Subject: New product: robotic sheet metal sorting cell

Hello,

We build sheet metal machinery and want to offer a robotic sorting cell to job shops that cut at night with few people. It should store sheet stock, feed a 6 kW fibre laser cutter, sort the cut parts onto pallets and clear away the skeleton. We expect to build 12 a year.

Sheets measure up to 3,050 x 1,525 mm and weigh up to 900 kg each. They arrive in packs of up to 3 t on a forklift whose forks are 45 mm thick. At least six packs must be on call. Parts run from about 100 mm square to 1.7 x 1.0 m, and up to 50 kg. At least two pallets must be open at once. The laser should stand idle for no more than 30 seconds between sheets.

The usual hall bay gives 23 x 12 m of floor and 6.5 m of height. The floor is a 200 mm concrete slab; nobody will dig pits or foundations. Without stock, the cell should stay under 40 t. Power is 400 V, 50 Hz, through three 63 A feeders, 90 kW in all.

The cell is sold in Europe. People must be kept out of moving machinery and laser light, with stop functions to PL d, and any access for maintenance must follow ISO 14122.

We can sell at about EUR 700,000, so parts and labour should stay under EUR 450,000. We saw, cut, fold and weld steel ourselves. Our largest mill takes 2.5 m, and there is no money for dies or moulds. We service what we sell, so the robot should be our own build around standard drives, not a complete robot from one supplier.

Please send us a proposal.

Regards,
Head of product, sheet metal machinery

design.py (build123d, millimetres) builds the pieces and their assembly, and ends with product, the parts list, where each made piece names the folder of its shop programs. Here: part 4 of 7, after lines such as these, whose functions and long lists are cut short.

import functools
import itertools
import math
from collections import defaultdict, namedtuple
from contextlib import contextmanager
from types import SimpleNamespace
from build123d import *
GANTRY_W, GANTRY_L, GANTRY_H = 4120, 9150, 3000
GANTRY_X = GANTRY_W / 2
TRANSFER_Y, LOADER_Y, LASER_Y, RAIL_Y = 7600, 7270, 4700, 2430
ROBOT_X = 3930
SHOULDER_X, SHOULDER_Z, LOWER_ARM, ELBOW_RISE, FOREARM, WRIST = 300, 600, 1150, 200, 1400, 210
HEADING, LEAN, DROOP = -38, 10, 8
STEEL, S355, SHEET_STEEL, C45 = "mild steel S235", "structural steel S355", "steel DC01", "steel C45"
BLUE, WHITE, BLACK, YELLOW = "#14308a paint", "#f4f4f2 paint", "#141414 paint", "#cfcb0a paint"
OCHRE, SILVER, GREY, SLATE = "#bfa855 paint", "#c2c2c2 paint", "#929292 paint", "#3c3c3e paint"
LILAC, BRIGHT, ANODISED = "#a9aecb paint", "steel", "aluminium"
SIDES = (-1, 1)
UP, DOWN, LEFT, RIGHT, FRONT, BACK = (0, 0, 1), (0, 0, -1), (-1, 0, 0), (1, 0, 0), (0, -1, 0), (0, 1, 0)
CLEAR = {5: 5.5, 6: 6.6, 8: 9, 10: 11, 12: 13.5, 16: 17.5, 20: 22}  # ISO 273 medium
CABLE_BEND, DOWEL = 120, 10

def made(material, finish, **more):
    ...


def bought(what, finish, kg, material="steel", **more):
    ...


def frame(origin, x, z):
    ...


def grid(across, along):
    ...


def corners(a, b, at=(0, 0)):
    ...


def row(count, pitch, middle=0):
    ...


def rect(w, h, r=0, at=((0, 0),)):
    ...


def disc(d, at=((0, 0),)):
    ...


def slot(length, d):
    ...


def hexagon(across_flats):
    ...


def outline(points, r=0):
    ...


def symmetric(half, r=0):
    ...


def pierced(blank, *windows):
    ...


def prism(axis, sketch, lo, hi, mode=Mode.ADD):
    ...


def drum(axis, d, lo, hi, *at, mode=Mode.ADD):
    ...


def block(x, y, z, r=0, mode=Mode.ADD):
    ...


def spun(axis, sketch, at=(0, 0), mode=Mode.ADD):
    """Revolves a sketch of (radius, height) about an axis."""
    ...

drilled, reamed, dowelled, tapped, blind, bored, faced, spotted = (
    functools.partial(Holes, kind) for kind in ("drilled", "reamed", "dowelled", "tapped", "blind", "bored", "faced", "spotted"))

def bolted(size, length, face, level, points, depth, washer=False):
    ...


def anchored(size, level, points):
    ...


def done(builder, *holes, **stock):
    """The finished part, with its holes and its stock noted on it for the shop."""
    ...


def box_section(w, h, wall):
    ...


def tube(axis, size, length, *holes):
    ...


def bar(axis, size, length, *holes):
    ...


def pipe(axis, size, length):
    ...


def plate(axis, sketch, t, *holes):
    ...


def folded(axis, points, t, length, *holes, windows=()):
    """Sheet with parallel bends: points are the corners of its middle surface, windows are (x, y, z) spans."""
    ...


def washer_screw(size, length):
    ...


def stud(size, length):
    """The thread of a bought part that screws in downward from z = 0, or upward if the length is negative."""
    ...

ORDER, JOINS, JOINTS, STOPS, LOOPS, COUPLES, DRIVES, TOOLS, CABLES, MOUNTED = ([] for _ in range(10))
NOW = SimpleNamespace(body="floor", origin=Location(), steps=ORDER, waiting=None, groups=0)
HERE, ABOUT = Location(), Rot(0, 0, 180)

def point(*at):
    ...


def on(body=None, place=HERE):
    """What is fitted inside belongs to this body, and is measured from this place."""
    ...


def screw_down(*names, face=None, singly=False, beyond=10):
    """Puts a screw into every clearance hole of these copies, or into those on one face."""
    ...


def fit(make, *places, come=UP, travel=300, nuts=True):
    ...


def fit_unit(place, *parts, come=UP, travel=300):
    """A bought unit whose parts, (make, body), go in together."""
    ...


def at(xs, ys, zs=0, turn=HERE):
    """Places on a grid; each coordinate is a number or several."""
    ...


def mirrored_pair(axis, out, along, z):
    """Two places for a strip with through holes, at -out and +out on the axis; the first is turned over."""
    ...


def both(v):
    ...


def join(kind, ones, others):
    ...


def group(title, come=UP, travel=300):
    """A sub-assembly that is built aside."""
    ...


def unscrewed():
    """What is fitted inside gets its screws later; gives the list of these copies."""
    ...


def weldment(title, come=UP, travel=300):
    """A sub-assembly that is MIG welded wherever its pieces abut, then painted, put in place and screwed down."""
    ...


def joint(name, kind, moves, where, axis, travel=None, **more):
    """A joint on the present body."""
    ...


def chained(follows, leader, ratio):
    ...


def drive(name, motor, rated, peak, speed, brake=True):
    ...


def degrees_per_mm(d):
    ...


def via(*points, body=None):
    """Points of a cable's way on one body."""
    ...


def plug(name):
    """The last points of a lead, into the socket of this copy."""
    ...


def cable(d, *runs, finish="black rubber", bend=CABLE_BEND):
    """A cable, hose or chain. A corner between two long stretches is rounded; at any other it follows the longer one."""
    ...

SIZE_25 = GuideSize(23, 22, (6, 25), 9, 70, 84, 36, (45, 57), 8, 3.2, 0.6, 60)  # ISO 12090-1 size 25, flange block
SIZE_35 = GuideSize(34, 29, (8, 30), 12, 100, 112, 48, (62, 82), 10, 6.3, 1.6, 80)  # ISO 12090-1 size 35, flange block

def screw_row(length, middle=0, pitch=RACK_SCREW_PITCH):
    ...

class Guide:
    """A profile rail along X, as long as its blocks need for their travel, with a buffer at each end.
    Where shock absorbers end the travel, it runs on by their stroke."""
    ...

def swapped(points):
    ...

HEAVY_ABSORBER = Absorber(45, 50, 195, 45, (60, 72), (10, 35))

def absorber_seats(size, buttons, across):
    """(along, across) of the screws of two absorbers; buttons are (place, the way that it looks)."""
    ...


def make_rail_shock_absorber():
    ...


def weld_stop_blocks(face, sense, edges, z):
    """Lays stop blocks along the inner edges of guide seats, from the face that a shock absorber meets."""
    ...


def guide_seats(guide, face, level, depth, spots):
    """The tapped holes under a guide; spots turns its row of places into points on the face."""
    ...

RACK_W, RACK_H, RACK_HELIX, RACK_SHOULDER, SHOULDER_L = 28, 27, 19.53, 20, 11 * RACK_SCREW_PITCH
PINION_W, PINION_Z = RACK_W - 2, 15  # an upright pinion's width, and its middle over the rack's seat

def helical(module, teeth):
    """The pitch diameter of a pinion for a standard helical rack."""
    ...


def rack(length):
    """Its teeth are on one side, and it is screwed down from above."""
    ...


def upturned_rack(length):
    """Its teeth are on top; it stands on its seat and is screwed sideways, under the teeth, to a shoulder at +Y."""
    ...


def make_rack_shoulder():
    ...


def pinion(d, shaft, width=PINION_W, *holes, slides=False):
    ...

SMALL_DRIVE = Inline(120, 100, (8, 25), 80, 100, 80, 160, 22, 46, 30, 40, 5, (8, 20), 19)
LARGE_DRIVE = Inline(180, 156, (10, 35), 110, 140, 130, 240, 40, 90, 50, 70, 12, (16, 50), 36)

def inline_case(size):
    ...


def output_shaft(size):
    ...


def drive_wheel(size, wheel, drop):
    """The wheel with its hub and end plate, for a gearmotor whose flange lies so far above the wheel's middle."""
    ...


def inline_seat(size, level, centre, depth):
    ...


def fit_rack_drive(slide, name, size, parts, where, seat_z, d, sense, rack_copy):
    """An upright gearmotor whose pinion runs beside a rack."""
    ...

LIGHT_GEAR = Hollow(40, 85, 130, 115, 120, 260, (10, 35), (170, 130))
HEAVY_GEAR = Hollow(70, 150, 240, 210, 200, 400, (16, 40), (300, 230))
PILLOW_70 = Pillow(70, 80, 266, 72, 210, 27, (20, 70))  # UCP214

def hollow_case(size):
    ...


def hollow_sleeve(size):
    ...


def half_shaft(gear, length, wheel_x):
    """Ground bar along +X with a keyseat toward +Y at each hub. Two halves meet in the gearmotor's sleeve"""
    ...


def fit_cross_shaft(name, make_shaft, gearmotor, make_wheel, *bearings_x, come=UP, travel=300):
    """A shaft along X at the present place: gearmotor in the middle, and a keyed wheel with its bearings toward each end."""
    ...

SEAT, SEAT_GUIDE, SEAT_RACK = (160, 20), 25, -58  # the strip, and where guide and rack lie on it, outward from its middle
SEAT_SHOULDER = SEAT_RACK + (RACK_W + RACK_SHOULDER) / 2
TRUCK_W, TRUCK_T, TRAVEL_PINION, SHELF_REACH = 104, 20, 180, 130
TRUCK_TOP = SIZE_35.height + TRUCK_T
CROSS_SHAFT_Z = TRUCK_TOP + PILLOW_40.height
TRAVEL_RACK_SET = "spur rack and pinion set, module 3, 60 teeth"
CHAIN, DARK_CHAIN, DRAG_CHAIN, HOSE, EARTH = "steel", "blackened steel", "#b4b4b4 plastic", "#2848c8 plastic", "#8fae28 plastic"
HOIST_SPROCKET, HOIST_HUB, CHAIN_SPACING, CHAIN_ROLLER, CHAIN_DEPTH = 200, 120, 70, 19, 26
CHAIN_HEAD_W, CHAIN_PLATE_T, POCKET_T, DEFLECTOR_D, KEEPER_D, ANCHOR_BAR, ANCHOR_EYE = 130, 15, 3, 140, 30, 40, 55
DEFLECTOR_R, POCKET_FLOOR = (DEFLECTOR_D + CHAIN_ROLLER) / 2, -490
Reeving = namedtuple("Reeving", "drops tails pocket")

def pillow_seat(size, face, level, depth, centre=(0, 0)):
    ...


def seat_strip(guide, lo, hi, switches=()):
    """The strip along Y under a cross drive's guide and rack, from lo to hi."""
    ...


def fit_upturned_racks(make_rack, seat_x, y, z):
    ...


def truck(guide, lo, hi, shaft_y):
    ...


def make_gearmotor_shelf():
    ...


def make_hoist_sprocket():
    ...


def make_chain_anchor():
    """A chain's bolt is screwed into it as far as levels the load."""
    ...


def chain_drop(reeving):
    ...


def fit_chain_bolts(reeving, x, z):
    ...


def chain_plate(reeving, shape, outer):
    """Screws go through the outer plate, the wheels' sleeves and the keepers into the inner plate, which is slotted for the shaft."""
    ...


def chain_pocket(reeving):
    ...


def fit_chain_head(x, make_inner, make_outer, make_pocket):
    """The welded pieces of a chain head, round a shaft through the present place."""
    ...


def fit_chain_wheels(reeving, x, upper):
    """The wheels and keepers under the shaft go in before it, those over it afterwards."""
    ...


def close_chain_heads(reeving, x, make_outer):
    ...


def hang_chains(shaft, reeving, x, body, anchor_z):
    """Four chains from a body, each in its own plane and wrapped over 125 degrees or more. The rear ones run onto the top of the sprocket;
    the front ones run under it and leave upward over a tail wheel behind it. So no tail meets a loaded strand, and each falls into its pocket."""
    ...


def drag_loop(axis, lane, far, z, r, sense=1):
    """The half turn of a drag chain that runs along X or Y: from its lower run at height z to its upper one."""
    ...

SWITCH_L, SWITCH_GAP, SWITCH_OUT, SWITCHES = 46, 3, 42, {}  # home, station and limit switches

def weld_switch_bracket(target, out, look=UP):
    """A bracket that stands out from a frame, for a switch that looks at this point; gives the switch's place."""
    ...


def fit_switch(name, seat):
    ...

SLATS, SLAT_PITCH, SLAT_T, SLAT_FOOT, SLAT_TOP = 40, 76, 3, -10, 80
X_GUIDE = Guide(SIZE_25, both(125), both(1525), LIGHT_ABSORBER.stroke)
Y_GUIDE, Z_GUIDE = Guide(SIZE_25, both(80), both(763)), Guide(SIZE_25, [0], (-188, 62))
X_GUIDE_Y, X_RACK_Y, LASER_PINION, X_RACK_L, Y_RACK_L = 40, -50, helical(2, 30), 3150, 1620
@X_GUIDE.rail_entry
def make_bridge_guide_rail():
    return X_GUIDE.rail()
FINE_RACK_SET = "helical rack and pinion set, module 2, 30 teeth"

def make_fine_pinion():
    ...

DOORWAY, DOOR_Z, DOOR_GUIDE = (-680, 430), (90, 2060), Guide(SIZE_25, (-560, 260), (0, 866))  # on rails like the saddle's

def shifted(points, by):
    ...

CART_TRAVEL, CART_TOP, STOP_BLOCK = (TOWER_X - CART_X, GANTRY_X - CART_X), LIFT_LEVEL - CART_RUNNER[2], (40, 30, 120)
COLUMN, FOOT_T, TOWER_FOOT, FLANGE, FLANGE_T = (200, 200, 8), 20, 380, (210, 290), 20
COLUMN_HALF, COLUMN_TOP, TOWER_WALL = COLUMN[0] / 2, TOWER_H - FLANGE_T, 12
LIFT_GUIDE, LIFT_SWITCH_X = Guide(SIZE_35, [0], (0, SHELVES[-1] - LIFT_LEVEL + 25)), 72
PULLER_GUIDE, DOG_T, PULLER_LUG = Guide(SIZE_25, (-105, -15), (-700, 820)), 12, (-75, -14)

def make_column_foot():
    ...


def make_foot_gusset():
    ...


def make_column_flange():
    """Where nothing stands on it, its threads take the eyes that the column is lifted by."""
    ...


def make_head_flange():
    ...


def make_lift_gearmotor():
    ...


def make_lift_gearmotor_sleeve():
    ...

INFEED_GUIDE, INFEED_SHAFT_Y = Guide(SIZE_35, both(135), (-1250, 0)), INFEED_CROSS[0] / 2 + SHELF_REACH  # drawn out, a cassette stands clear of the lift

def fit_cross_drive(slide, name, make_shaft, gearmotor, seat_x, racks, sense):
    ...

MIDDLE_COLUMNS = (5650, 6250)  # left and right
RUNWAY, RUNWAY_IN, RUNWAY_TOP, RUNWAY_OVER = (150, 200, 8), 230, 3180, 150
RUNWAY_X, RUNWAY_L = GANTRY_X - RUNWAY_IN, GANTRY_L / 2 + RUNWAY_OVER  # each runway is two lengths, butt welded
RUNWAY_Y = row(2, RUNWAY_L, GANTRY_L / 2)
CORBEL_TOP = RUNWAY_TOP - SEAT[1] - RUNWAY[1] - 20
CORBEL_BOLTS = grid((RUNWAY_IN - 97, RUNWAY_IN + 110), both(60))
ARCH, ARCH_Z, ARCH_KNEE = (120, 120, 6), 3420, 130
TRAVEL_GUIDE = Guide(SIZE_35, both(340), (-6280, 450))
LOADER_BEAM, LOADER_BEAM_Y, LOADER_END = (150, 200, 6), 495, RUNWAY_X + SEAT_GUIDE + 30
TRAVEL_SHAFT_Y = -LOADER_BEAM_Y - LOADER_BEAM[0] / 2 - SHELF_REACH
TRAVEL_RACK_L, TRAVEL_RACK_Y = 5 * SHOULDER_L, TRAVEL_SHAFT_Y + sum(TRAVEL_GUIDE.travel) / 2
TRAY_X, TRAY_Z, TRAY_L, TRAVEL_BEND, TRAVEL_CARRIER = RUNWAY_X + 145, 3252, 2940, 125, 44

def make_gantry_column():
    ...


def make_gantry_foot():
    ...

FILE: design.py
HAUNCH = (300, 640)


@made(STEEL, BLUE)
def make_haunch_side():
    return plate("Y", outline([(0, 0), (HAUNCH[0], 0), (0, HAUNCH[1])]), 10)


@made(STEEL, BLUE)
def make_haunch_back():
    return bar("X", (140, 8), 680)


@made(STEEL, BLUE)
def make_corbel():
    return plate("Z", rect(280, 180, at=[(COLUMN_HALF + 140, 0)]), 20, tapped(16, "+Z", 20, CORBEL_BOLTS, 20))


@made(STEEL, BLUE)
def make_corbel_gusset():
    return plate("Y", outline([(0, 0), (250, 0), (250, -25), (25, -200), (0, -200)]), 20)


@made(STEEL, BLUE)
def make_runway_sole():
    return plate("Z", rect(274, 180, at=[(COLUMN_HALF + 140, 0)]), 20, bolted(16, 40, "+Z", 20, CORBEL_BOLTS, 20, washer=True))


def mitred(length, start, end):
    """Arch tube along X whose ends lean outward at the top by these angles."""
    with BuildPart() as p:
        prism("X", box_section(*ARCH), *both(length / 2 + ARCH[1]))
        for side, angle in zip(SIDES, (start, end)):
            lean = math.radians(angle)
            split(bisect_by=Plane((side * length / 2, 0, 0), z_dir=(-side * math.cos(lean), 0, math.sin(lean))))
        return done(p, kind="sawn", axis="X", span=both(length / 2), section=dict(type="box", w=ARCH[0], h=ARCH[1], wall=ARCH[2], r=1.5 * ARCH[2]),
                    mitres={"start": {"bevel": -start}, "end": {"bevel": end}})


@made(STEEL, BLUE)
def make_arch_beam():
    return mitred(GANTRY_W - 2 * ARCH_KNEE, 22.5, 22.5)


@made(STEEL, BLUE)
def make_arch_knee():
    return mitred(ARCH_KNEE * math.sqrt(2), 22.5, 22.5)


@made(STEEL, BLUE)
def make_arch_leg():
    return mitred(ARCH_Z - ARCH_KNEE - GANTRY_H - FLANGE_T, 0, 22.5)


@made(STEEL, BLUE)
def make_runway_beam():
    return tube("Y", RUNWAY, RUNWAY_L)


@made(STEEL, BLUE)
def make_runway_cap():
    return plate("Y", rect(RUNWAY[0] - 4, RUNWAY[1] - 4, 12), 4, drilled(8, "+Y", 2, [(0, -95)], 4))


def runway_seat(k):
    return seat_strip(TRAVEL_GUIDE, *row(2, RUNWAY_L, RUNWAY_Y[k] - LOADER_Y))


@made(STEEL, BLUE)
def make_front_runway_seat():
    return runway_seat(0)


@made(STEEL, BLUE)
def make_back_runway_seat():
    return runway_seat(1)


@made(SHEET_STEEL, WHITE)
def make_drag_chain_tray():
    return folded("Y", [(-55, 90), (-55, 1), (55, 1), (55, 90)], 2, TRAY_L - 4)


@made(STEEL, BLUE)
def make_tray_bracket():
    return plate("Y", outline([(0, -200), (20, -200), (120, -20), (120, 0), (15, 0), (15, -90), (0, -110)]), 6)


@TRAVEL_GUIDE.rail_entry
def make_travel_guide_rail():
    return TRAVEL_GUIDE.rail()


@bought(TRAVEL_RACK_SET, "blackened steel", 40)
def make_travel_rack():
    return upturned_rack(TRAVEL_RACK_L)


def build_gantry():
    beam_z = RUNWAY_TOP - SEAT[1] - RUNWAY[1] / 2
    with on("floor", Pos(GANTRY_X, 0, 0)):
        for side, turn, middle in zip(SIDES, (HERE, ABOUT), MIDDLE_COLUMNS):
            columns = at(side * GANTRY_X, (0, middle, GANTRY_L), turn=turn)
            for column in columns:
                with on(place=column), weldment("gantry column"):
                    corner = column is not columns[1]
                    fit(make_gantry_foot if corner else make_column_foot)
                    fit(make_gantry_column, Pos(0, 0, FOOT_T))
                    if corner:
                        fit(make_haunch_side, *at(COLUMN_HALF, both(75), FOOT_T))
                        slope = frame((COLUMN_HALF + HAUNCH[0] / 2, 0, FOOT_T + HAUNCH[1] / 2), (HAUNCH[0], 0, -HAUNCH[1]), (HAUNCH[1], 0, HAUNCH[0]))
                        fit(make_haunch_back, slope * Pos(7, 0, -4), come=RIGHT)
                    else:
                        fit(make_foot_gusset, Pos(0, 0, FOOT_T), Pos(0, 0, FOOT_T) * ABOUT)
                    fit(make_corbel_gusset, Pos(COLUMN_HALF, 0, CORBEL_TOP - 20), come=RIGHT)
                    fit(make_corbel, Pos(0, 0, CORBEL_TOP - 20))
                    fit(make_column_flange, Pos(0, 0, GANTRY_H - FLANGE_T))
            with on(place=Pos(side * RUNWAY_X, 0, 0)), weldment("runway", come=(-side, 0, 0)):
                for y, make_seat in zip(RUNWAY_Y, (make_front_runway_seat, make_back_runway_seat)):
                    fit(make_runway_beam, Pos(0, y, beam_z))
                    fit(make_seat, mirrored_pair("X", 0, y, RUNWAY_TOP - SEAT[1] / 2)[side > 0])
                for y in row(TRAVEL_RACK_L // SHOULDER_L, SHOULDER_L, LOADER_Y + TRAVEL_RACK_Y):
                    fit(make_rack_shoulder, Pos(side * SEAT_SHOULDER, y, RUNWAY_TOP + RACK_SHOULDER / 2))
                fit(make_runway_cap, *at(0, row(2, 2 * RUNWAY_L + 4, GANTRY_L / 2), beam_z))
                fit(make_runway_sole, *[Pos(-side * RUNWAY_X, 0, CORBEL_TOP) * column for column in columns], come=DOWN)
                if side > 0:
                    fit(make_tray_bracket, *at(RUNWAY[0] / 2, row(6, TRAY_L / 2, GANTRY_L / 2), TRAY_Z), come=RIGHT)
                    fit(make_drag_chain_tray, *at(TRAY_X - RUNWAY_X, row(3, TRAY_L, GANTRY_L / 2), TRAY_Z))
            TRAVEL_GUIDE.lay(make_travel_guide_rail, frame((side * (RUNWAY_X + SEAT_GUIDE), LOADER_Y, RUNWAY_TOP), BACK, UP), "travel", "loader")
        joint("travel", "slide", "loader", (0, LOADER_Y, RUNWAY_TOP), BACK, TRAVEL_GUIDE.travel)
        racks = fit_upturned_racks(make_travel_rack, RUNWAY_X, LOADER_Y + TRAVEL_RACK_Y, RUNWAY_TOP)
        for y in (0, GANTRY_L):
            with on(place=Pos(0, y, 0)), weldment("arch"):
                fit(make_arch_beam, Pos(0, 0, ARCH_Z))
                turns = (HERE, ABOUT)
                fit(make_arch_knee, *[turn * Pos(ARCH_KNEE / 2 - GANTRY_X, 0, ARCH_Z - ARCH_KNEE / 2) * Rot(0, -45, 0) for turn in turns], come=DOWN)
                fit(make_arch_leg, *[turn * Pos(-GANTRY_X, 0, (ARCH_Z - ARCH_KNEE + GANTRY_H + FLANGE_T) / 2) * Rot(0, -90, 0) for turn in turns], come=DOWN)
                fit(make_head_flange, *at(both(GANTRY_X), 0, GANTRY_H), come=DOWN)
        with on("loader", Pos(0, LOADER_Y, 0)):
            build_carriage(racks)


# ======================================================================================================================
# Loader: carriage, hoist, scissors, suction frame and forks
# ======================================================================================================================

LOADER_Z, LOADER_HALF = RUNWAY_TOP + TRUCK_TOP, LOADER_BEAM_Y - LOADER_BEAM[0] / 2
HOIST_SHAFT_Z, HOIST_X, HOIST_BEARING_X = 3440, 1300, 1140
HOIST_REEVING = Reeving([(-210, 20), (210, -140)], [(195, 70), None], [(-250, -230), (-250, POCKET_FLOOR), (330, POCKET_FLOOR), (330, -230)])
HOOD_END, HOOD_MIDDLE, HOOD_HALF, HOOD_BRIM, HOOD_H = 700, 1920, 375, 710, 200
HOOD_X = (HOOD_END + HOOD_MIDDLE) / 2
HOOD_SCREWS, HOOD_EYES, HOOD_EYE_Y = {HOOD_END: both(250), HOOD_MIDDLE: both(800)}, (555, 1460), -312
CUP_Z, CUP_L, CUP_RAIL, CUP_RAIL_L, CUP_ROWS, CUPS = 1140, 88, (60, 60, 5), 2780, row(3, 560), row(8, 380)
SENSOR_X, PEELER_X, PEEL_STROKE = 1140, 1445, 40  # two corner cups curl the sheet's end up, so that a second sheet falls away
CUP_STRIP, CUP_STUDS, PEELER_SCREWS = (40, 12), grid((*CUPS, SENSOR_X), [0]), grid([-38], both(10))
BEARER, BEARER_X, BEARER_Z, BEARER_L = (200, 60, 8), 665, CUP_Z + CUP_L + CUP_STRIP[1] + CUP_RAIL[1], 1760
FRAME_END, FRAME_BEAM, FRAME_BEAM_Y = (100, 220, 6), (100, 100, 5), 480
FRAME_TOP = BEARER_Z + FRAME_END[1] + FRAME_BEAM[1]
LINK_L, LINK_W, LINK_T, LINK_Y, PIVOT_X, PIVOT_OFF, PIN_D, BUSH_D = 1500, 70, 20, (470, 492.5), -650, 60, 20, 25
PIN_SHOULDER, THRUST_T, LINK_GAP = 25, 2, LINK_Y[1] - LINK_Y[0] - LINK_T  # the bush leaves 1 of end play
TOP_PIVOT, LOW_PIVOT = LOADER_Z - PIVOT_OFF, FRAME_TOP + PIVOT_OFF
HOIST_TRAVEL = (-450, 1050)
# A drag chain hangs from the front beam to a mast on the suction frame. The mast's arm trips the limit switch before the scissors close
HOIST_LANE, HOIST_CARRIER, HOIST_MAST_Y, HOIST_MAST_TOP, HOIST_MAST_ARM, HOIST_MAST_T, HOIST_BRAKING = 1600, 44, -390, 2000, 70, 12, 50
FORK_OUT, FORK_STROKE, TINES, TINE, TINE_Z = 1860, 800, 39, (35, 800, 15), 1045
FORK_GUIDE, FORK_ARM, FORK_ARM_X, FORK_ARM_IN = Guide(SIZE_25, (-760, -460), (0, FORK_STROKE)), (40, 80, 8), (-BEARER_X - 55, BEARER_X - 55), -410
FORK_ARM_Z = BEARER_Z + BEARER[1] + SIZE_25.height + 12
FORK_ARM_Y, FORK_BEAM = (FORK_ARM_IN - FORK_OUT) / 2, (80, 60, 4)
FORK_RACK_L, FORK_RACK_Y = 960, -1000
FORK_MOTOR = (FORK_ARM_X[1] - RACK_W / 2 - LASER_PINION / 2, -610)
FORK_MOTOR_Z = FORK_ARM_Z + FORK_ARM[1] + 56
PUMP_SCREWS = grid([0], both(230))


def scissor_span(raised):
    return math.sqrt(LINK_L ** 2 - ((TOP_PIVOT - LOW_PIVOT - raised) / 2) ** 2)


SLOT_ENDS = [PIVOT_X + scissor_span(raised) for raised in HOIST_TRAVEL]


@made(STEEL, SILVER)
def make_loader_truck():
    return truck(TRAVEL_GUIDE, TRAVEL_SHAFT_Y - 100, 600, TRAVEL_SHAFT_Y)


@made(STEEL, WHITE)
def make_loader_beam():
    hood = [x + s for x in both(HOOD_X) for s in HOOD_SCREWS[HOOD_END]] + list(HOOD_SCREWS[HOOD_MIDDLE])
    threads = (6, grid(hood, [0])), (8, shifted(DRIVER_SCREWS, (LOADER_END, 0)))
    return tube("X", LOADER_BEAM, 2 * LOADER_END, *[tapped(d, "+Z", LOADER_BEAM[1] / 2, spots, LOADER_BEAM[2]) for d, spots in threads])


def hoist_chain_shape():
    return symmetric([(340, POCKET_FLOOR - 10), (LOADER_HALF, -200), (LOADER_HALF, -5), (250, 135)])


@made(STEEL, WHITE)
def make_inner_hoist_plate():
    return chain_plate(HOIST_REEVING, hoist_chain_shape(), False)


@made(STEEL, WHITE)
def make_outer_hoist_plate():
    return chain_plate(HOIST_REEVING, hoist_chain_shape(), True)


@made(SHEET_STEEL, WHITE)
def make_hoist_chain_pocket():
    return chain_pocket(HOIST_REEVING)


@made(STEEL, WHITE)
def make_hoist_motor_bearer():
    return plate("Z", rect(380, 2 * LOADER_HALF), 20, tapped(16, "+Z", 20, corners(*HEAVY_GEAR.holes), 20))


@made(STEEL, WHITE)
def make_hoist_bearing_bearer():
    return plate("Z", rect(120, 2 * LOADER_HALF), 20, pillow_seat(PILLOW_70, "+Z", 20, 20))


@made(C45, WHITE)
def make_travel_shaft():
    return half_shaft(LIGHT_GEAR, RUNWAY_X + SEAT_GUIDE + 30, RUNWAY_X + SEAT_RACK)


@made(C45, SLATE)
def make_hoist_shaft():
    return half_shaft(HEAVY_GEAR, HOIST_X + HOIST_HUB / 2, HOIST_X)


TRAVEL_GEARMOTOR = "hollow-shaft servo gearmotor 400 V 3 kW, 19 Nm, 20:1, with brake and absolute encoder"
FORK_GEARMOTOR = "brake motor 400 V 0.75 kW, 1400 rpm, with absolute encoder, on a planetary gearbox 20:1"


@bought(TRAVEL_GEARMOTOR, SLATE, 40)
def make_travel_gearmotor():
    return hollow_case(LIGHT_GEAR)


@bought(TRAVEL_GEARMOTOR, BRIGHT, 2)
def make_travel_gearmotor_sleeve():
    return hollow_sleeve(LIGHT_GEAR)


def hood(length, **more):
    half = [(HOOD_HALF - 30, HOOD_H), (HOOD_HALF + 60, 1), (HOOD_BRIM, 1)]
    return folded("X", [*[(-y, z) for y, z in half[::-1]], *half], 2, length - 6,
                  bolted(6, 12, "+Z", 2, grid(HOOD_SCREWS[length], both(LOADER_BEAM_Y)), 2), **more)


@made(SHEET_STEEL, BLUE)
def make_hood_end():
    return hood(HOOD_END)


@made(SHEET_STEEL, "#122a7c paint")
def make_hood_middle():
    return hood(HOOD_MIDDLE, windows=[(row(2, 8, x), both(280), row(2, 10, HOOD_H)) for x in row(24, 75)])


@made(SHEET_STEEL, SILVER)
def make_hood_gable():
    return plate("X", symmetric([(HOOD_HALF + 60, 1), (HOOD_HALF - 30, HOOD_H + 1)]), 2)


@made(STEEL, OCHRE)
def make_hood_eye():
    return plate("Y", pierced(symmetric([(35, 0), (22, 36), (10, 46)]), disc(22, [(0, 24)])), 6)


def scissor_link(*holes):
    return plate("Y", slot(LINK_L, LINK_W), LINK_T, *holes)


def pin_threads(*xs):
    return tapped(16, "+Y", LINK_T / 2, grid(xs, [0]), LINK_T)


def bush_seats(*xs):
    return reamed(BUSH_D, "+Y", LINK_T / 2, grid(xs, [0]), LINK_T)


@made(S355, WHITE)
def make_inner_link():
    return scissor_link(pin_threads(*row(3, LINK_L / 2)))


@made(S355, WHITE)
def make_outer_link():
    return scissor_link(bush_seats(*row(3, LINK_L / 2)))


@made(S355, WHITE)
def make_running_link():
    return scissor_link(bush_seats(-LINK_L / 2, 0), pin_threads(LINK_L / 2))


@made(STEEL, WHITE)
def make_inner_link_tie():
    return pipe("Y", (48.3, 4), 2 * LINK_Y[0] - LINK_T)


@made(STEEL, WHITE)
def make_outer_link_tie():
    return pipe("Y", (48.3, 4), 2 * LINK_Y[1] - LINK_T)


def lug(*holes):
    return plate("Y", symmetric([(70, -PIVOT_OFF), (40, 25), (20, 42)]), LINK_T, *holes)


@made(STEEL, WHITE)
def make_upper_lug():
    return lug(bush_seats(0))


@made(STEEL, WHITE)
def make_lower_lug():
    return lug(pin_threads(0))


@made(S355, WHITE)
def make_scissor_track():
    run = SLOT_ENDS[1] - SLOT_ENDS[0]
    return plate("Y", pierced(rect(run + 110, PIVOT_OFF + 45, at=[(0, (45 - PIVOT_OFF) / 2)]), slot(run - 0.4, BUSH_D + 0.4)), LINK_T)


@bought("shoulder screw ISO 7379 20 x 25, M16", "blackened steel", 0.16, threads=stud(16, 22))
def make_scissor_pin():
    with BuildPart() as p:
        for d, lo, hi in ((16, -22, 0), (PIN_D, 0, PIN_SHOULDER), (30, PIN_SHOULDER, PIN_SHOULDER + 14)):
            drum("Z", d, lo, hi)
        prism("Z", hexagon(10), PIN_SHOULDER + 6, PIN_SHOULDER + 14, Mode.SUBTRACT)
        return done(p)


@bought("flanged bronze bush 20 x 25 x 24, flange 32 x 2", "bronze", 0.04, "bronze")
def make_scissor_bush():
    """It stands proud of its link on both sides and takes the thrust; in a track it runs free, as the roller."""
    with BuildPart() as p:
        drum("Z", BUSH_D, -THRUST_T, LINK_T)
        drum("Z", 32, LINK_T, LINK_T + THRUST_T)
        drum("Z", PIN_D + 0.06, -THRUST_T, LINK_T + THRUST_T, mode=Mode.SUBTRACT)
        return done(p)


@made(STEEL, SILVER)
def make_cup_rail():
    return tube("X", CUP_RAIL, CUP_RAIL_L, drilled(CLEAR[12], "-Z", -CUP_RAIL[1] / 2, CUP_STUDS, CUP_RAIL[2]))


@made(STEEL, SILVER)
def make_cup_strip():
    threads = (12, CUP_STUDS), (8, shifted(PEELER_SCREWS, (PEELER_X, 0)))
    return bar("X", CUP_STRIP, 2 * (PEELER_X - 12), *[tapped(d, "-Z", -CUP_STRIP[1] / 2, spots, CUP_STRIP[1]) for d, spots in threads])


@made(STEEL, WHITE)
def make_fork_bearer():
    return tube("Y", BEARER, BEARER_L, *guide_seats(FORK_GUIDE, "+Z", BEARER[1] / 2, BEARER[2], lambda ys: [(side * 55, -side * y) for side in SIDES for y in ys]))


@made(STEEL, WHITE)
def make_frame_end():
    return tube("Y", FRAME_END, 1240, tapped(6, "+Z", FRAME_END[1] / 2, PUMP_SCREWS, FRAME_END[2]))


@made(STEEL, WHITE)
def make_frame_beam():
    return tube("X", FRAME_BEAM, 2 * HOIST_X + FRAME_END[0])


@made(STEEL, WHITE)
def make_hoist_mast():
    h, reach, arm = HOIST_MAST_TOP - BEARER_Z - FRAME_END[1], HOIST_LANE - HOIST_X, HOIST_MAST_ARM
    shape = outline([(-30, 0), (30, 0), (30, h - arm), (reach + 35, h - arm), (reach + 35, h), (-30, h)])
    return plate("Y", shape, HOIST_MAST_T, tapped(6, "+Y", HOIST_MAST_T / 2, grid(row(2, 30, reach), [h - arm / 2]), HOIST_MAST_T))


@made(STEEL, WHITE)
def make_fork_motor_plate():
    return plate("Z", rect(150, -2 * (FORK_MOTOR[1] + FRAME_BEAM_Y + FRAME_BEAM[0] / 2)), 12, *inline_seat(SMALL_DRIVE, 12, (0, 0), 12))

@bought("nitrile suction cup 125 on a spring stem M12 with 25 of travel, port G1/4", SLATE, 0.6, threads=stud(12, -12))
def make_loader_cup():
    return suction_cup(125, CUP_L)


@bought("double-sheet thickness sensor 24 V in a spring holder M12 with 25 of travel", "#e07818 plastic", 0.6, threads=stud(12, -12))
def make_thickness_sensor():
    """It gives way like the cups, and lies flat on the sheet."""
    with BuildPart() as p:
        for d, lo, hi in ((12, -CUP_L, 12), (28, -8, 0), (20, 42 - CUP_L, -8), (42, -CUP_L, 42 - CUP_L)):
            drum("Z", d, lo, hi)
        return done(p, socket=[(0, -80, 45 - CUP_L), (0, -21, 30 - CUP_L)])


PEELER = "sheet peeler: foot-mounted air cylinder, bore 40, stroke 40, with 24 V valve and nitrile bellows cup 80"


@bought(PEELER, ANODISED, 0.5, "aluminium")
def make_peeling_cylinder():
    with BuildPart() as p:
        block((-50, 0), both(CUP_STRIP[0] / 2), (0, 8))
        drum("Z", 48, 0, PEEL_STROKE + 50)
        drum("Z", 12.1, 0, 20, mode=Mode.SUBTRACT)
        drum("Z", 40, 20, PEEL_STROKE + 35, mode=Mode.SUBTRACT)
        return done(p, bolted(8, 20, "+Z", 8, PEELER_SCREWS, 8), socket=[(80, 0, PEEL_STROKE + 50), (24, 0, PEEL_STROKE + 40)])


@bought(PEELER, SLATE, 0.3)
def make_peeling_cup():
    lip = -CUP_STRIP[1] - CUP_L
    with BuildPart() as p:
        spun("Z", outline(shifted([(0, 42), (16, 42), (16, 28), (36, 22), (28, 13), (40, 0), (36, 0), (26, 7), (0, 8)], (0, lip))))
        drum("Z", 12, lip + 42, 20)
        drum("Z", 39.9, 20, 35)
        return done(p)


@bought("vacuum pump 400 V 0.4 kW on a tank, with check valve, zone valves and vacuum switches", GREY, 16)
def make_vacuum_unit():
    with BuildPart() as p:
        prism("Z", rect(80, 490, 8), 0, 6)
        block(both(25), both(150), (0, 30))
        spun("Y", lathe_outline([(75, -200), (75, 200)], 40), (0, 95))
        block(both(45), (-140, 20), (160, 250), 10)
        drum("Y", 80, 20, 150, (0, 210))
        return done(p, bolted(6, 25, "+Z", 6, PUMP_SCREWS, 6), socket=[(0, -60, 300), (0, -60, 250)])


@FORK_GUIDE.rail_entry
def make_fork_guide_rail():
    return FORK_GUIDE.rail()


@made(STEEL, WHITE)
def make_fork_shoe():
    return plate("Z", rect(90, 400, 8, [(0, sum(FORK_GUIDE.blocks) / 2)]), 12, bolted(8, 30, "+Z", 12, swapped(FORK_GUIDE.block_holes(0)), 12))


@made(STEEL, WHITE)
def make_fork_arm():
    return tube("Y", FORK_ARM, FORK_OUT + FORK_ARM_IN, tapped(8, "+Z", FORK_ARM[1] / 2, grid([0], screw_row(FORK_RACK_L, FORK_RACK_Y - FORK_ARM_Y)), FORK_ARM[2]))


@made(STEEL, WHITE)
def make_fork_hanger():
    return tube("Z", FORK_ARM, FORK_ARM_Z - TINE_Z - TINE[2] - FORK_BEAM[1])


@made(STEEL, WHITE)
def make_fork_beam():
    return tube("X", FORK_BEAM, (TINES - 1) * SLAT_PITCH + TINE[0])


@made(S355, "#77787c paint")
def make_fork_comb():
    half, root = TINE[0] / 2, 100
    teeth = [p for x in row(TINES, SLAT_PITCH) for p in ((x - half, root), (x - half + 4, root + TINE[1]), (x + half - 4, root + TINE[1]), (x + half, root))]
    return plate("Z", outline([(teeth[0][0], 0), *teeth, (teeth[-1][0], 0)]), TINE[2])


@bought(FINE_RACK_SET, "#d8d8d8 paint", 5.6)
def make_fork_rack():
    return rack(FORK_RACK_L)


@bought(FORK_GEARMOTOR, GREY, 9)
def make_fork_gearmotor():
    return inline_case(SMALL_DRIVE)


@bought(FORK_GEARMOTOR, BRIGHT, 0.36)
def make_fork_gearmotor_shaft():
    return output_shaft(SMALL_DRIVE)


def build_carriage(racks):
    beam_z, flip = LOADER_Z + LOADER_BEAM[1] / 2, Rot(180, 0, 0)
    with unscrewed(), weldment("loader carriage"):
        trucks = fit(make_loader_truck, *at(both(RUNWAY_X + SEAT_GUIDE), 0, LOADER_Z - TRUCK_T))
        fit(make_loader_beam, Pos(0, -LOADER_BEAM_Y, beam_z), Pos(0, LOADER_BEAM_Y, beam_z) * ABOUT)
        with on(place=Pos(0, 0, HOIST_SHAFT_Z)):
            for x in both(HOIST_X):
                fit_chain_head(x, make_inner_hoist_plate, make_outer_hoist_plate, make_hoist_chain_pocket)
        fit(make_hoist_motor_bearer, Pos(0, 0, HOIST_SHAFT_Z - HEAVY_GEAR.height - 20))
        fit(make_hoist_bearing_bearer, *at(both(HOIST_BEARING_X), 0, HOIST_SHAFT_Z - PILLOW_70.height - 20))
        fit(make_gearmotor_shelf, Pos(0, TRAVEL_SHAFT_Y + SHELF_REACH, RUNWAY_TOP + CROSS_SHAFT_Z - LIGHT_GEAR.height) * ABOUT, come=FRONT)
        lugs = fit(make_upper_lug, *at(PIVOT_X, both(LINK_Y[1]), TOP_PIVOT, flip), come=DOWN)
        fit(make_scissor_track, *at(sum(SLOT_ENDS) / 2, both(LINK_Y[0]), TOP_PIVOT, flip), come=DOWN)
        plate_face, tripped = HOIST_X + CHAIN_HEAD_W / 2 + CHAIN_PLATE_T, HOIST_MAST_TOP + HOIST_TRAVEL[1] - HOIST_BRAKING
        seat = weld_switch_bracket((plate_face + SWITCH_OUT, HOIST_MAST_Y + HOIST_MAST_T / 2, tripped), RIGHT, FRONT)
    screw_down(*trucks)
    fit_switch("hoist limit", seat)
    fit(make_chain_driver, Pos(LOADER_END, -LOADER_BEAM_Y, LOADER_Z + LOADER_BEAM[1]), travel=60)
    fit_bushes(lugs, (PIVOT_X, TOP_PIVOT))
    with on(place=Pos(0, TRAVEL_SHAFT_Y, RUNWAY_TOP + CROSS_SHAFT_Z) * ABOUT):
        motor = fit_cross_drive("travel", "travel shaft", make_travel_shaft, (make_travel_gearmotor, make_travel_gearmotor_sleeve), RUNWAY_X, racks, -1)
    drive("travel", motor, 3900, 10000, 250)  # 19 Nm x 20 x 0.93 on a radius of 90
    with on(place=Pos(0, 0, HOIST_SHAFT_Z)):
        fit_chain_wheels(HOIST_REEVING, HOIST_X, upper=False)
        motor, _ = fit_cross_shaft("hoist shaft", make_hoist_shaft, (make_lift_gearmotor, make_lift_gearmotor_sleeve), make_hoist_sprocket, HOIST_BEARING_X)
        close_chain_heads(HOIST_REEVING, HOIST_X, make_outer_hoist_plate)
        hang_chains("hoist shaft", HOIST_REEVING, HOIST_X, "suction frame", BEARER_Z + FRAME_END[1] + ANCHOR_BAR - HOIST_SHAFT_Z)
    joint("hoist", "slide", "suction frame", (0, 0, FRAME_TOP), UP, HOIST_TRAVEL, after={"travel": TRANSFER_Y - LOADER_Y})
    chained("hoist shaft", "hoist", degrees_per_mm(HOIST_SPROCKET))
    drive("hoist", motor, 34000, 50000, 196)  # at 75 Hz: 33 Nm x 115 x 0.9 on a radius of 100
    with on(place=Pos(0, 0, LOADER_Z + LOADER_BEAM[1])):
        with weldment("hood middle"):
            fit(make_hood_middle)
            fit(make_hood_eye, *at(both(HOOD_EYES[0]), HOOD_EYE_Y, HOOD_H + 1))
        for side in SIDES:
            with weldment("hood end"):
                fit(make_hood_end, Pos(side * HOOD_X, 0, 0))
                fit(make_hood_eye, Pos(side * HOOD_EYES[1], HOOD_EYE_Y, HOOD_H + 1))
                fit(make_hood_gable, Pos(side * (HOOD_X + HOOD_END / 2 - 2), 0, 0), come=(side, 0, 0))
    build_scissors()


def pivot(x, z, side, inward=False):
    """On the face of the link that carries the pin, with Z along the pin toward its head."""
    y = LINK_Y[1] - LINK_T / 2 if inward else LINK_Y[0] + LINK_T / 2
    return frame((x, side * y, z), RIGHT, (0, -side if inward else side, 0))


def fit_bushes(holders, *pivots):
    for side, holder in zip(SIDES, holders):
        join("press", fit(make_scissor_bush, *[pivot(*p, side) * Pos(0, 0, LINK_GAP) for p in pivots], come=(0, side, 0), travel=30), [holder])


def fit_pins(body, *pivots, roller=False, inward=False):
    with on(body):
        for side in SIDES:
            ways = dict(come=(0, -side if inward else side, 0), travel=50)
            seats = [pivot(*p, side, inward) for p in pivots]
            rollers = roller and fit(make_scissor_bush, seats[0] * Pos(0, 0, LINK_GAP), **ways)
            fit(make_scissor_pin, *seats, **ways)
    return rollers


def build_scissors():
    left, right, waist = PIVOT_X, PIVOT_X + scissor_span(0), (TOP_PIVOT + LOW_PIVOT) / 2
    middle, upper, lower = (left + right) / 2, (TOP_PIVOT + waist) / 2, (LOW_PIVOT + waist) / 2
    slope = math.degrees(math.acos(scissor_span(0) / LINK_L))

    def pair(body, make_link, z, *bushed):
        outer = bool(bushed)
        with on(body), group(body, (Rot(0, slope, 0) * Pos(*RIGHT)).position if outer else DOWN, LINK_L if outer else 300):
            with on(place=Pos(middle, 0, z) * Rot(0, -slope if outer else slope, 0)), weldment("link pair"):
                fit(make_outer_link_tie if outer else make_inner_link_tie, *at(both(240), 0))
                links = [fit(make_link, Pos(0, side * LINK_Y[outer], 0), come=(0, side, 0))[0] for side in SIDES]
            if bushed:
                fit_bushes(links, *bushed)

    pair("upper inner links", make_inner_link, upper)
    fit_pins("upper inner links", (left, TOP_PIVOT))
    pair("upper outer links", make_running_link, upper, (middle, upper), (left, waist))
    fit_pins("upper inner links", (middle, upper))
    fit_pins("upper outer links", (right, TOP_PIVOT), roller=True, inward=True)
    pair("lower inner links", make_inner_link, lower)
    fit_pins("lower inner links", (left, waist))
    pair("lower outer links", make_outer_link, lower, (right, waist), (middle, lower), (left, LOW_PIVOT))
    fit_pins("upper inner links", (right, waist))
    fit_pins("lower inner links", (middle, lower))
    with on("suction frame"):
        with group("suction frame", come=DOWN, travel=200):
            tracks = build_suction_frame()
        fit_pins("suction frame", (left, LOW_PIVOT))
    roller, = fit_pins("lower inner links", (right, LOW_PIVOT), roller=True)
    STOPS.extend({"joint": "hoist", "at": end, "between": [roller, tracks[1]]} for end in HOIST_TRAVEL)
    for parent, child, x, z in (("loader", "upper inner links", left, TOP_PIVOT), ("upper inner links", "upper outer links", middle, upper),
                                ("upper inner links", "lower outer links", right, waist), ("upper outer links", "lower inner links", left, waist)):
        with on(parent):
            joint(child, "hinge", child, (x, 0, z), BACK)
    LOOPS.extend([{"between": ["loader", "upper outer links"], "at": point(right, 0, TOP_PIVOT), "axis": BACK, "type": "slot", "along": RIGHT},
                  {"between": ["lower inner links", "lower outer links"], "at": point(middle, 0, lower), "axis": BACK},
                  {"between": ["suction frame", "lower outer links"], "at": point(left, 0, LOW_PIVOT), "axis": BACK},
                  {"between": ["suction frame", "lower inner links"], "at": point(right, 0, LOW_PIVOT), "axis": BACK, "type": "slot", "along": RIGHT}])


def build_suction_frame():
    rail_z, fork_turns = CUP_Z + CUP_L, (("front fork", HERE), ("back fork", ABOUT))
    with weldment("frame") as parts:
        fit(make_cup_rail, *at(0, CUP_ROWS, BEARER_Z - CUP_RAIL[1] / 2))
        fit(make_cup_strip, *at(0, CUP_ROWS, rail_z + CUP_STRIP[1] / 2), come=DOWN)
        fit(make_fork_bearer, *at(both(BEARER_X), 0, BEARER_Z + BEARER[1] / 2))
        fit(make_frame_end, *at(both(HOIST_X), 0, BEARER_Z + FRAME_END[1] / 2))
        fit(make_chain_anchor, *at(both(HOIST_X), both(chain_drop(HOIST_REEVING)), BEARER_Z + FRAME_END[1] + ANCHOR_BAR / 2))
        fit(make_frame_beam, *at(0, both(FRAME_BEAM_Y), FRAME_TOP - FRAME_BEAM[1] / 2))
        fit(make_hoist_mast, Pos(HOIST_X, HOIST_MAST_Y, BEARER_Z + FRAME_END[1]))
        fit(make_fork_motor_plate, *[turn * Pos(*FORK_MOTOR, FORK_MOTOR_Z - 12) for turn in (HERE, ABOUT)])
        fit(make_lower_lug, *at(PIVOT_X, both(LINK_Y[0]), LOW_PIVOT))
        tracks = fit(make_scissor_track, *at(sum(SLOT_ENDS) / 2, both(LINK_Y[1]), LOW_PIVOT))
        seats = [weld_switch_bracket((side * FORK_ARM_X[0], side * (FORK_ARM_IN + FORK_STROKE), BEARER_Z + FRAME_END[1] - SWITCH_OUT), DOWN, (0, -side, 0)) for side in (1, -1)]
    for (name, _), seat in zip(fork_turns, seats):
        fit_switch(f"{name} shut", seat)
    fit_chain_bolts(HOIST_REEVING, HOIST_X, BEARER_Z + FRAME_END[1] + ANCHOR_BAR)
    fit(make_loader_cup, *at(CUPS, CUP_ROWS, rail_z), come=DOWN)
    fit(make_thickness_sensor, Pos(SENSOR_X, 0, rail_z), come=DOWN)
    for name, y in zip(("front peeler", "back peeler"), CUP_ROWS[::2]):
        with on(place=Pos(PEELER_X, y, rail_z + CUP_STRIP[1])):
            cylinder = fit_unit(HERE, (make_peeling_cylinder, None), (make_peeling_cup, name), come=RIGHT, travel=90)
            joint(name, "slide", name, (0, 0, 0), UP, (0, PEEL_STROKE))
            cable(8, via((HOIST_X + 90 - PEELER_X, 40, -42)), via((-25, 45, -62), (0, 16, -65), body=name), finish=HOSE)
        STOPS.extend({"joint": name, "at": end, "between": cylinder} for end in (0, PEEL_STROKE))
        drive(name, cylinder, 610, 680, 200, brake=False)  # 0.6 MPa on the rod side; vented while the cups land
    fit(make_vacuum_unit, *at(both(HOIST_X), 0, BEARER_Z + FRAME_END[1]))
    for side, y in grid(SIDES, CUP_ROWS):
        hose = [(HOIST_X + 75, y / 5, FRAME_TOP), (HOIST_X + 105, y * 0.6 + 45, 1450), (HOIST_X + 105, y + 65, rail_z + 60), (HOIST_X + 90, y + 40, rail_z - 30)]
        cable(12, via(*[(side * x, *rest) for x, *rest in hose + [(x, y + 17, rail_z - 35) for x in CUPS[:3:-1]]]), finish=HOSE)
    TOOLS.append({"on": parts[1], "at": point(0, 0, CUP_Z), "payload_kg": 900})  # 24 cups hold twice that at -60 kPa
    for name, turn in fork_turns:
        with on(place=turn):
            joint(name, "slide", name, (0, FORK_GUIDE.blocks[0], FORK_ARM_Z), BACK, FORK_GUIDE.travel)
            for x in FORK_ARM_X:
                FORK_GUIDE.lay(make_fork_guide_rail, frame((x, 0, BEARER_Z + BEARER[1]), BACK, UP), name, name, end=-1)
            with on(name), group("fork", come=FRONT, travel=600):
                with unscrewed() as welded, weldment("fork frame"):
                    fit(make_fork_comb, Pos(0, -FORK_OUT, TINE_Z))
                    fit(make_fork_beam, Pos(0, FORK_BEAM[0] / 2 - FORK_OUT, TINE_Z + TINE[2] + FORK_BEAM[1] / 2))
                    fit(make_fork_hanger, *at(FORK_ARM_X, FORK_BEAM[0] / 2 - FORK_OUT, TINE_Z + TINE[2] + FORK_BEAM[1]))
                    fit(make_fork_arm, *at(FORK_ARM_X, FORK_ARM_Y, FORK_ARM_Z + FORK_ARM[1] / 2))
                    fit(make_fork_shoe, *at(FORK_ARM_X, 0, FORK_ARM_Z - 12), come=DOWN)
                toothed, = fit(make_fork_rack, Pos(FORK_ARM_X[1], FORK_RACK_Y, FORK_ARM_Z + FORK_ARM[1]) * Rot(0, 0, 90))
            screw_down(*welded)
            motor = fit_rack_drive(name, f"{name} pinion", SMALL_DRIVE, (make_fork_gearmotor, make_fork_gearmotor_shaft, make_fine_pinion),
                                   (*FORK_MOTOR, FORK_MOTOR_Z), FORK_ARM_Z + FORK_ARM[1], LASER_PINION, 1, toothed)
            drive(name, motor, 2980, 5200, 230)  # 5.1 Nm x 20 x 0.93 on a radius of 31.8
    return tracks


# ======================================================================================================================
# Robot rail
# ======================================================================================================================

RAIL_BEAM, RAIL_TIE, RAIL_SEAT, RAIL_GAUGE = (120, 200, 8), (100, 100, 5), (130, 20), 800
RAIL_START, RAIL_SPLICE, RAIL_END = -150, 6320, 13680
SEAT_CUTS = (RAIL_START, *row(3, 4000, RAIL_SPLICE), RAIL_END)  # beams and seats are butt welded from two lengths a section
RAIL_FOOT, RAIL_FOOT_PITCH, RAIL_FOOT_INSET = (120, 260, 20), 877, 168
RAIL_TOP = RAIL_FOOT[2] + RAIL_BEAM[1] + RAIL_SEAT[1]
RAIL_GUIDE = Guide(SIZE_35, (-270, 430), (-3500, 9100), HEAVY_ABSORBER.stroke)
RAIL_GUIDE_Y, RAIL_RACK_Y, RAIL_PINION = RAIL_GAUGE / 2 + 25, RAIL_GAUGE / 2 - 50, helical(3, 30)
RAIL_MOTOR = (-490, RAIL_RACK_Y - RACK_W / 2 - RAIL_PINION / 2)
RAIL_RACK_L, RAIL_RACK_X = 12800, RAIL_MOTOR[0] + sum(RAIL_GUIDE.travel) / 2
CARRIAGE, CARRIAGE_X = (1300, 1000, 40), 50
CARRIAGE_Z = RAIL_TOP + SIZE_35.height
BASE_SCREWS, BASE_DOWELS = corners(600, 400) + corners(400, 600), grid(both(315), [0])
SPLICE_SCREWS = grid(row(4, 160), [60])
# Two shock absorbers hang under the carriage, and each meets a stop block on the near seat's inner edge
RAIL_ABSORBER_Y, RAIL_STOP_INSET = -308, STOP_BLOCK[2] + 10
RAIL_BUTTONS = [(end - side * RAIL_STOP_INSET - ROBOT_X - run, side) for end, run, side in zip((RAIL_START, RAIL_END), RAIL_GUIDE.travel, SIDES)]
CHAIN_TRAY_Z, CHAIN_TRAY_Y, CHAIN_TRAY_L = RAIL_FOOT[2] + 12 + RAIL_TIE[1], -60, 1460
# The drag chain is fast to the tray at mid-travel, and glides on itself; its loop lies ahead of the carriage and moves half as far.
RAIL_BEND, RAIL_CARRIER, RAIL_DRIVER, DRIVER_SCREWS = 125, 50, (620, CHAIN_TRAY_Y), grid([-30], both(40))
RAIL_LOOP_X = ROBOT_X + CARRIAGE_X + CARRIAGE[0] / 2 + RAIL_GUIDE.travel[1] / 2


def rail_seat(k):
    """The k-th length of the dark strip on the far beam, tapped through for guide and rack; on the near beam it lies turned over."""
    lo, hi = SEAT_CUTS[k:k + 2]

    def spots(y):
        return lambda xs: [(ROBOT_X + x - (lo + hi) / 2, y) for x in xs if lo < ROBOT_X + x < hi]

    return bar("X", RAIL_SEAT, hi - lo, *guide_seats(RAIL_GUIDE, "+Z", 10, 20, spots(RAIL_GUIDE_Y - RAIL_GAUGE / 2)),
               tapped(8, "+Z", 10, spots(RAIL_RACK_Y - RAIL_GAUGE / 2)(screw_row(RAIL_RACK_L, RAIL_RACK_X)), 20))


@made(STEEL, WHITE)
def make_short_rail_beam():
    return tube("X", RAIL_BEAM, (RAIL_SPLICE - RAIL_START) / 2)


@made(STEEL, WHITE)
def make_long_rail_beam():
    return tube("X", RAIL_BEAM, (RAIL_END - RAIL_SPLICE) / 2)


@made(STEEL, SLATE)
def make_guide_seat_a():
    return rail_seat(0)


@made(STEEL, SLATE)
def make_guide_seat_b():
    return rail_seat(1)


@made(STEEL, SLATE)
def make_guide_seat_c():
    return rail_seat(3)


@made(STEEL, SILVER)
def make_rail_tie():
    return tube("Y", RAIL_TIE, RAIL_GAUGE - RAIL_BEAM[0])


@made(STEEL, SLATE)
def make_rail_foot():
    return plate("Z", rect(*RAIL_FOOT[:2], 10), RAIL_FOOT[2], anchored(20, RAIL_FOOT[2], [(0, -102)]))


@made(STEEL, SLATE)
def make_rail_foot_cleat():
    return plate("Y", symmetric([(55, 0), (40, 130)]), 12)


@made(STEEL, WHITE)
def make_rail_end_plate():
    """Two stand back to back at the splice, and each is screwed into the other's threads."""
    return plate("X", rect(RAIL_GAUGE - RAIL_BEAM[0], 100, at=[(0, 50)]), 20,
                 drilled(CLEAR[16], "+X", 10, SPLICE_SCREWS[::2], 20), tapped(16, "+X", 10, SPLICE_SCREWS[1::2], 20))


@made(SHEET_STEEL, WHITE)
def make_rail_chain_tray():
    return folded("X", [(-130, 60), (-130, 1), (130, 1), (130, 60)], 2, CHAIN_TRAY_L - 5)


@made(STEEL, SLATE)
def make_chain_driver():
    """Holds the moving end of the drag chain."""
    h = CHAIN_TRAY_Z + 2 * RAIL_BEND - CARRIAGE_Z - CARRIAGE[2]
    return folded("Y", [(-50, 2), (0, 2), (0, h), (130, h)], 4, 130, bolted(8, 20, "+Z", 4, DRIVER_SCREWS, 4), drilled(CLEAR[6], "+Z", h + 2, corners(50, 50, (90, 0)), 4))


@RAIL_GUIDE.rail_entry
def make_robot_guide_rail():
    return RAIL_GUIDE.rail()


RAIL_RACK_SET = "helical rack and pinion set, module 3, 30 teeth, 12.8 m"
RAIL_GEARMOTOR = "servo gearmotor 400 V 3.5 kW, 11 Nm, planetary 12:1, with 24 V brake and absolute encoder"


@bought(RAIL_RACK_SET, "blackened steel", 74)
def make_robot_rack():
    return rack(RAIL_RACK_L)


@bought(RAIL_RACK_SET, BRIGHT, 2.6)
def make_robot_pinion():
    return drive_wheel(LARGE_DRIVE, pinion(RAIL_PINION, LARGE_DRIVE.shaft), CARRIAGE_Z + CARRIAGE[2] - RAIL_TOP - PINION_Z)


@bought(RAIL_GEARMOTOR, SLATE, 26)
def make_rail_gearmotor():
    return inline_case(LARGE_DRIVE)


@bought(RAIL_GEARMOTOR, BRIGHT, 1)
def make_rail_gearmotor_shaft():
    return output_shaft(LARGE_DRIVE)


@made(STEEL, SLATE)
def make_robot_carriage():
    t = CARRIAGE[2]
    return plate("Z", rect(*CARRIAGE[:2], 20, [(CARRIAGE_X, 0)]), t,
                 drilled(120, "+Z", t, [(0, 0)], t),
                 *inline_seat(LARGE_DRIVE, t, RAIL_MOTOR, t),
                 tapped(20, "+Z", t, BASE_SCREWS, t), reamed(DOWEL, "+Z", t, BASE_DOWELS, t), tapped(8, "+Z", t, shifted(DRIVER_SCREWS, RAIL_DRIVER), t),
                 tapped(HEAVY_ABSORBER.screw[0], "-Z", 0, absorber_seats(HEAVY_ABSORBER, RAIL_BUTTONS, RAIL_ABSORBER_Y), t),
                 bolted(10, 55, "+Z", t, RAIL_GUIDE.block_holes(*both(RAIL_GUIDE_Y)), t))


def rail_carrier(y=0):
    """The way of the drag chain, from its fixed end to the driver on the carriage."""
    with on(place=NOW.origin.inverse() * Pos(0, RAIL_Y + CHAIN_TRAY_Y + y, CHAIN_TRAY_Z + 2 + RAIL_CARRIER / 2)):
        driver = ROBOT_X + RAIL_DRIVER[0]
        return (via((driver + sum(RAIL_GUIDE.travel) / 2, 0, 0), *drag_loop("X", 0, RAIL_LOOP_X, 0, RAIL_BEND), (RAIL_LOOP_X - 1200, 0, RAIL_CARRIER), body="floor")
                + via((driver + 900, 0, RAIL_CARRIER), (driver + 160, 0, 2 * RAIL_BEND), (driver, 0, 2 * RAIL_BEND), body="carriage"))


def rail_trail(y):
    """A lead from the robot controller along the rail's tray, through the drag chain, round the carriage's edge and up through its middle."""
    with on(place=NOW.origin.inverse() * Pos(0, RAIL_Y + y, 0)):
        lying, under = CHAIN_TRAY_Z + 12, CARRIAGE_Z - 36
        fixed = via((-560, -1265 - y, 200), (-480, -1100, 30), (-280 - y, -800, 10), (-280 - y, -300, 10), (-240, CHAIN_TRAY_Y - 30, lying - 20), (-100, CHAIN_TRAY_Y, lying), body="floor")
        moving = ((540, -20, 400), (560, 80, 370), (700, 110, 350), (745, 110, 300), (690, 100, under), (300, 0, under), (70, 0, under), (10, 0, under + 30), (0, 0, under + 140))
        return fixed + rail_carrier(y) + via(*[(ROBOT_X + x, *rest) for x, *rest in moving])


def build_rail():
    beams, beam_z, tie_z = both(RAIL_GAUGE / 2), RAIL_FOOT[2] + RAIL_BEAM[1] / 2, CHAIN_TRAY_Z - RAIL_TIE[1]
    sections = ((RAIL_START, -1, make_short_rail_beam, ABOUT, {0: make_guide_seat_a, 1: make_guide_seat_b}),
                (RAIL_END, 1, make_long_rail_beam, HERE, {2: make_guide_seat_b, 3: make_guide_seat_c}))
    stops = []
    with on("floor", Pos(0, RAIL_Y, 0)):
        for end, side, make_beam, turn, seats in sections:
            middles = row(2, abs(end - RAIL_SPLICE) / 2, (end + RAIL_SPLICE) / 2)
            count = abs(end - RAIL_SPLICE) // RAIL_FOOT_PITCH + 1
            feet = [RAIL_SPLICE + side * (RAIL_FOOT_INSET + k * RAIL_FOOT_PITCH) for k in range(count)]
            with weldment("rail section"):
                for x in middles:
                    fit(make_beam, *at(x, beams, beam_z))
                fit(make_rail_tie, *at(feet, 0, tie_z + RAIL_TIE[1] / 2))
                fit(make_rail_end_plate, Pos(RAIL_SPLICE + side * 10, 0, tie_z) * turn)
                fit(make_rail_end_plate, Pos(end - side * 10, 0, tie_z))
                fit(make_rail_foot, *at(feet, beams[0]), *at(feet, beams[1], turn=ABOUT), come=DOWN)
                fit(make_rail_foot_cleat, *at(feet, both((RAIL_GAUGE + RAIL_BEAM[0]) / 2 + 6), RAIL_FOOT[2]))
                for k, make_seat in seats.items():
                    fit(make_seat, *mirrored_pair("Y", beams[1], sum(SEAT_CUTS[k:k + 2]) / 2, RAIL_TOP - RAIL_SEAT[1] / 2))
                stops += weld_stop_blocks(end - side * RAIL_STOP_INSET, side, [beams[0] + RAIL_SEAT[0] / 2], RAIL_TOP)
                trays = [RAIL_SPLICE + side * (30 + (k + 0.5) * CHAIN_TRAY_L) for k in range(abs(end - RAIL_SPLICE) // CHAIN_TRAY_L)]
                fit(make_rail_chain_tray, *at(trays, CHAIN_TRAY_Y, CHAIN_TRAY_Z))
        for turn in (ABOUT, HERE):
            with on(place=Pos(RAIL_SPLICE, 0, tie_z) * turn):
                fit(washer_screw(16, 40), *[frame((20, *p), UP, RIGHT) for p in SPLICE_SCREWS[::2]], come=RIGHT, travel=66)
    with on("floor", Pos(ROBOT_X, RAIL_Y, 0)):
        joint("rail", "slide", "carriage", (0, 0, RAIL_TOP), RIGHT, RAIL_GUIDE.travel, after={"J3": 20, "J1": -90 - HEADING})
        for y in both(RAIL_GUIDE_Y):
            RAIL_GUIDE.lay(make_robot_guide_rail, Pos(0, y, RAIL_TOP), "rail", "carriage")
        toothed, = fit(make_robot_rack, Pos(RAIL_RACK_X, RAIL_RACK_Y, RAIL_TOP))
        with on("carriage"):
            with group("robot carriage"):
                with unscrewed() as carriage:
                    fit(make_robot_carriage, Pos(0, 0, CARRIAGE_Z))
                absorbers = fit(make_rail_shock_absorber, *[frame((x, RAIL_ABSORBER_Y, CARRIAGE_Z), (sense, 0, 0), DOWN) for x, sense in RAIL_BUTTONS], come=DOWN, travel=60)
            screw_down(*carriage)
            STOPS.extend({"joint": "rail", "at": RAIL_GUIDE.travel[k], "between": [absorbers[k], stops[k]]} for k in (0, -1))
            fit(make_chain_driver, Pos(*RAIL_DRIVER, CARRIAGE_Z + CARRIAGE[2]), travel=60)
            motor = fit_rack_drive("rail", "rail pinion", LARGE_DRIVE, (make_rail_gearmotor, make_rail_gearmotor_shaft, make_robot_pinion),
                                   (*RAIL_MOTOR, CARRIAGE_Z + CARRIAGE[2]), RAIL_TOP, RAIL_PINION, 1, toothed)
            cable(14, rail_trail(-40)[:-3], via((-250, -40, CARRIAGE_Z - 36), (-600, -40, CARRIAGE_Z - 30), (-660, 20, CARRIAGE_Z + 60), (-680, 200, CARRIAGE_Z + 300)), plug(motor[0]))
    cable(RAIL_CARRIER, rail_carrier(), finish=DRAG_CHAIN)
    drive("rail", motor, 2650, 6600, 1250)  # 11 Nm x 12 x 0.96 on a radius of 47.7, at 3000 rpm

# ======================================================================================================================
# Sorting arm
# ======================================================================================================================

# A cycloidal reducer stands with its case flange on z = 0; its output face is at z = height.
Reducer = namedtuple("Reducer", "flange flange_t body case_pcd case_screw output height out_pcd out_screw bore case_count out_count", defaults=[8, 6])
WAIST_GEAR = Reducer(440, 30, 380, 412, (12, 45), 360, 100, 320, 16, 56)
SHOULDER_GEAR = Reducer(395, 30, 345, 370, (12, 45), 240, 105, 170, 16, 41, 16, 14)
ARM_GEAR = Reducer(295, 40, 250, 274, (10, 55), 215, 105, 170, 16, 41, 12)
ROLL_GEAR = Reducer(250, 40, 205, 229, (10, 55), 190, 75, 164, 10, 50)
BEND_GEAR = Reducer(189, 20, 150, 170, (8, 35), 130, 70, 96, 10, 21, 8, 8)
HAND_GEAR = Reducer(159, 20, 122, 142, (8, 55), 104, 60, 58, 10, 31, 8, 8)
SPIGOT, SPIGOT_PLAY = 8, 0.06
BOND_GAP = 0.04  # warm aluminium lets go of a pressed ring, so bearings are bonded into it with retaining compound
Servo = namedtuple("Servo", "frame length flange_t pilot pcd screw shaft reach hub")
SERVO_180 = Servo(180, 330, 18, 114.3, 200, (12, 45), 35, 79, 53)  # the standard 180 flange: spigot 114.3 h7, shaft 35 x 79
SERVO_130 = Servo(130, 280, 12, 110, 145, (8, 30), 22, 55, 40)
SERVO_100 = Servo(100, 180, 10, 80, 115, (8, 25), 19, 50, 29.8)  # the input gear's bearing passes over this hub
SERVO_80 = Servo(80, 130, 14, 70, 90, (5, 25), 19, 35, 30)
SERVO_60 = Servo(60, 130, 14, 50, 70, (5, 25), 12, 30, 24)
SET_SCREW_Z, PULLEY_W = -16, 20
STOCK, DRAFT = 3, math.tan(math.radians(1.05))

BASE_W, BASE_FOOT, BASE_H = 700, 35, 180
TURRET_D, TURRET_T = 450, 50
TURRET_Z = BASE_H + WAIST_GEAR.height
SHOULDER = (SHOULDER_X, SHOULDER_Z - TURRET_Z)
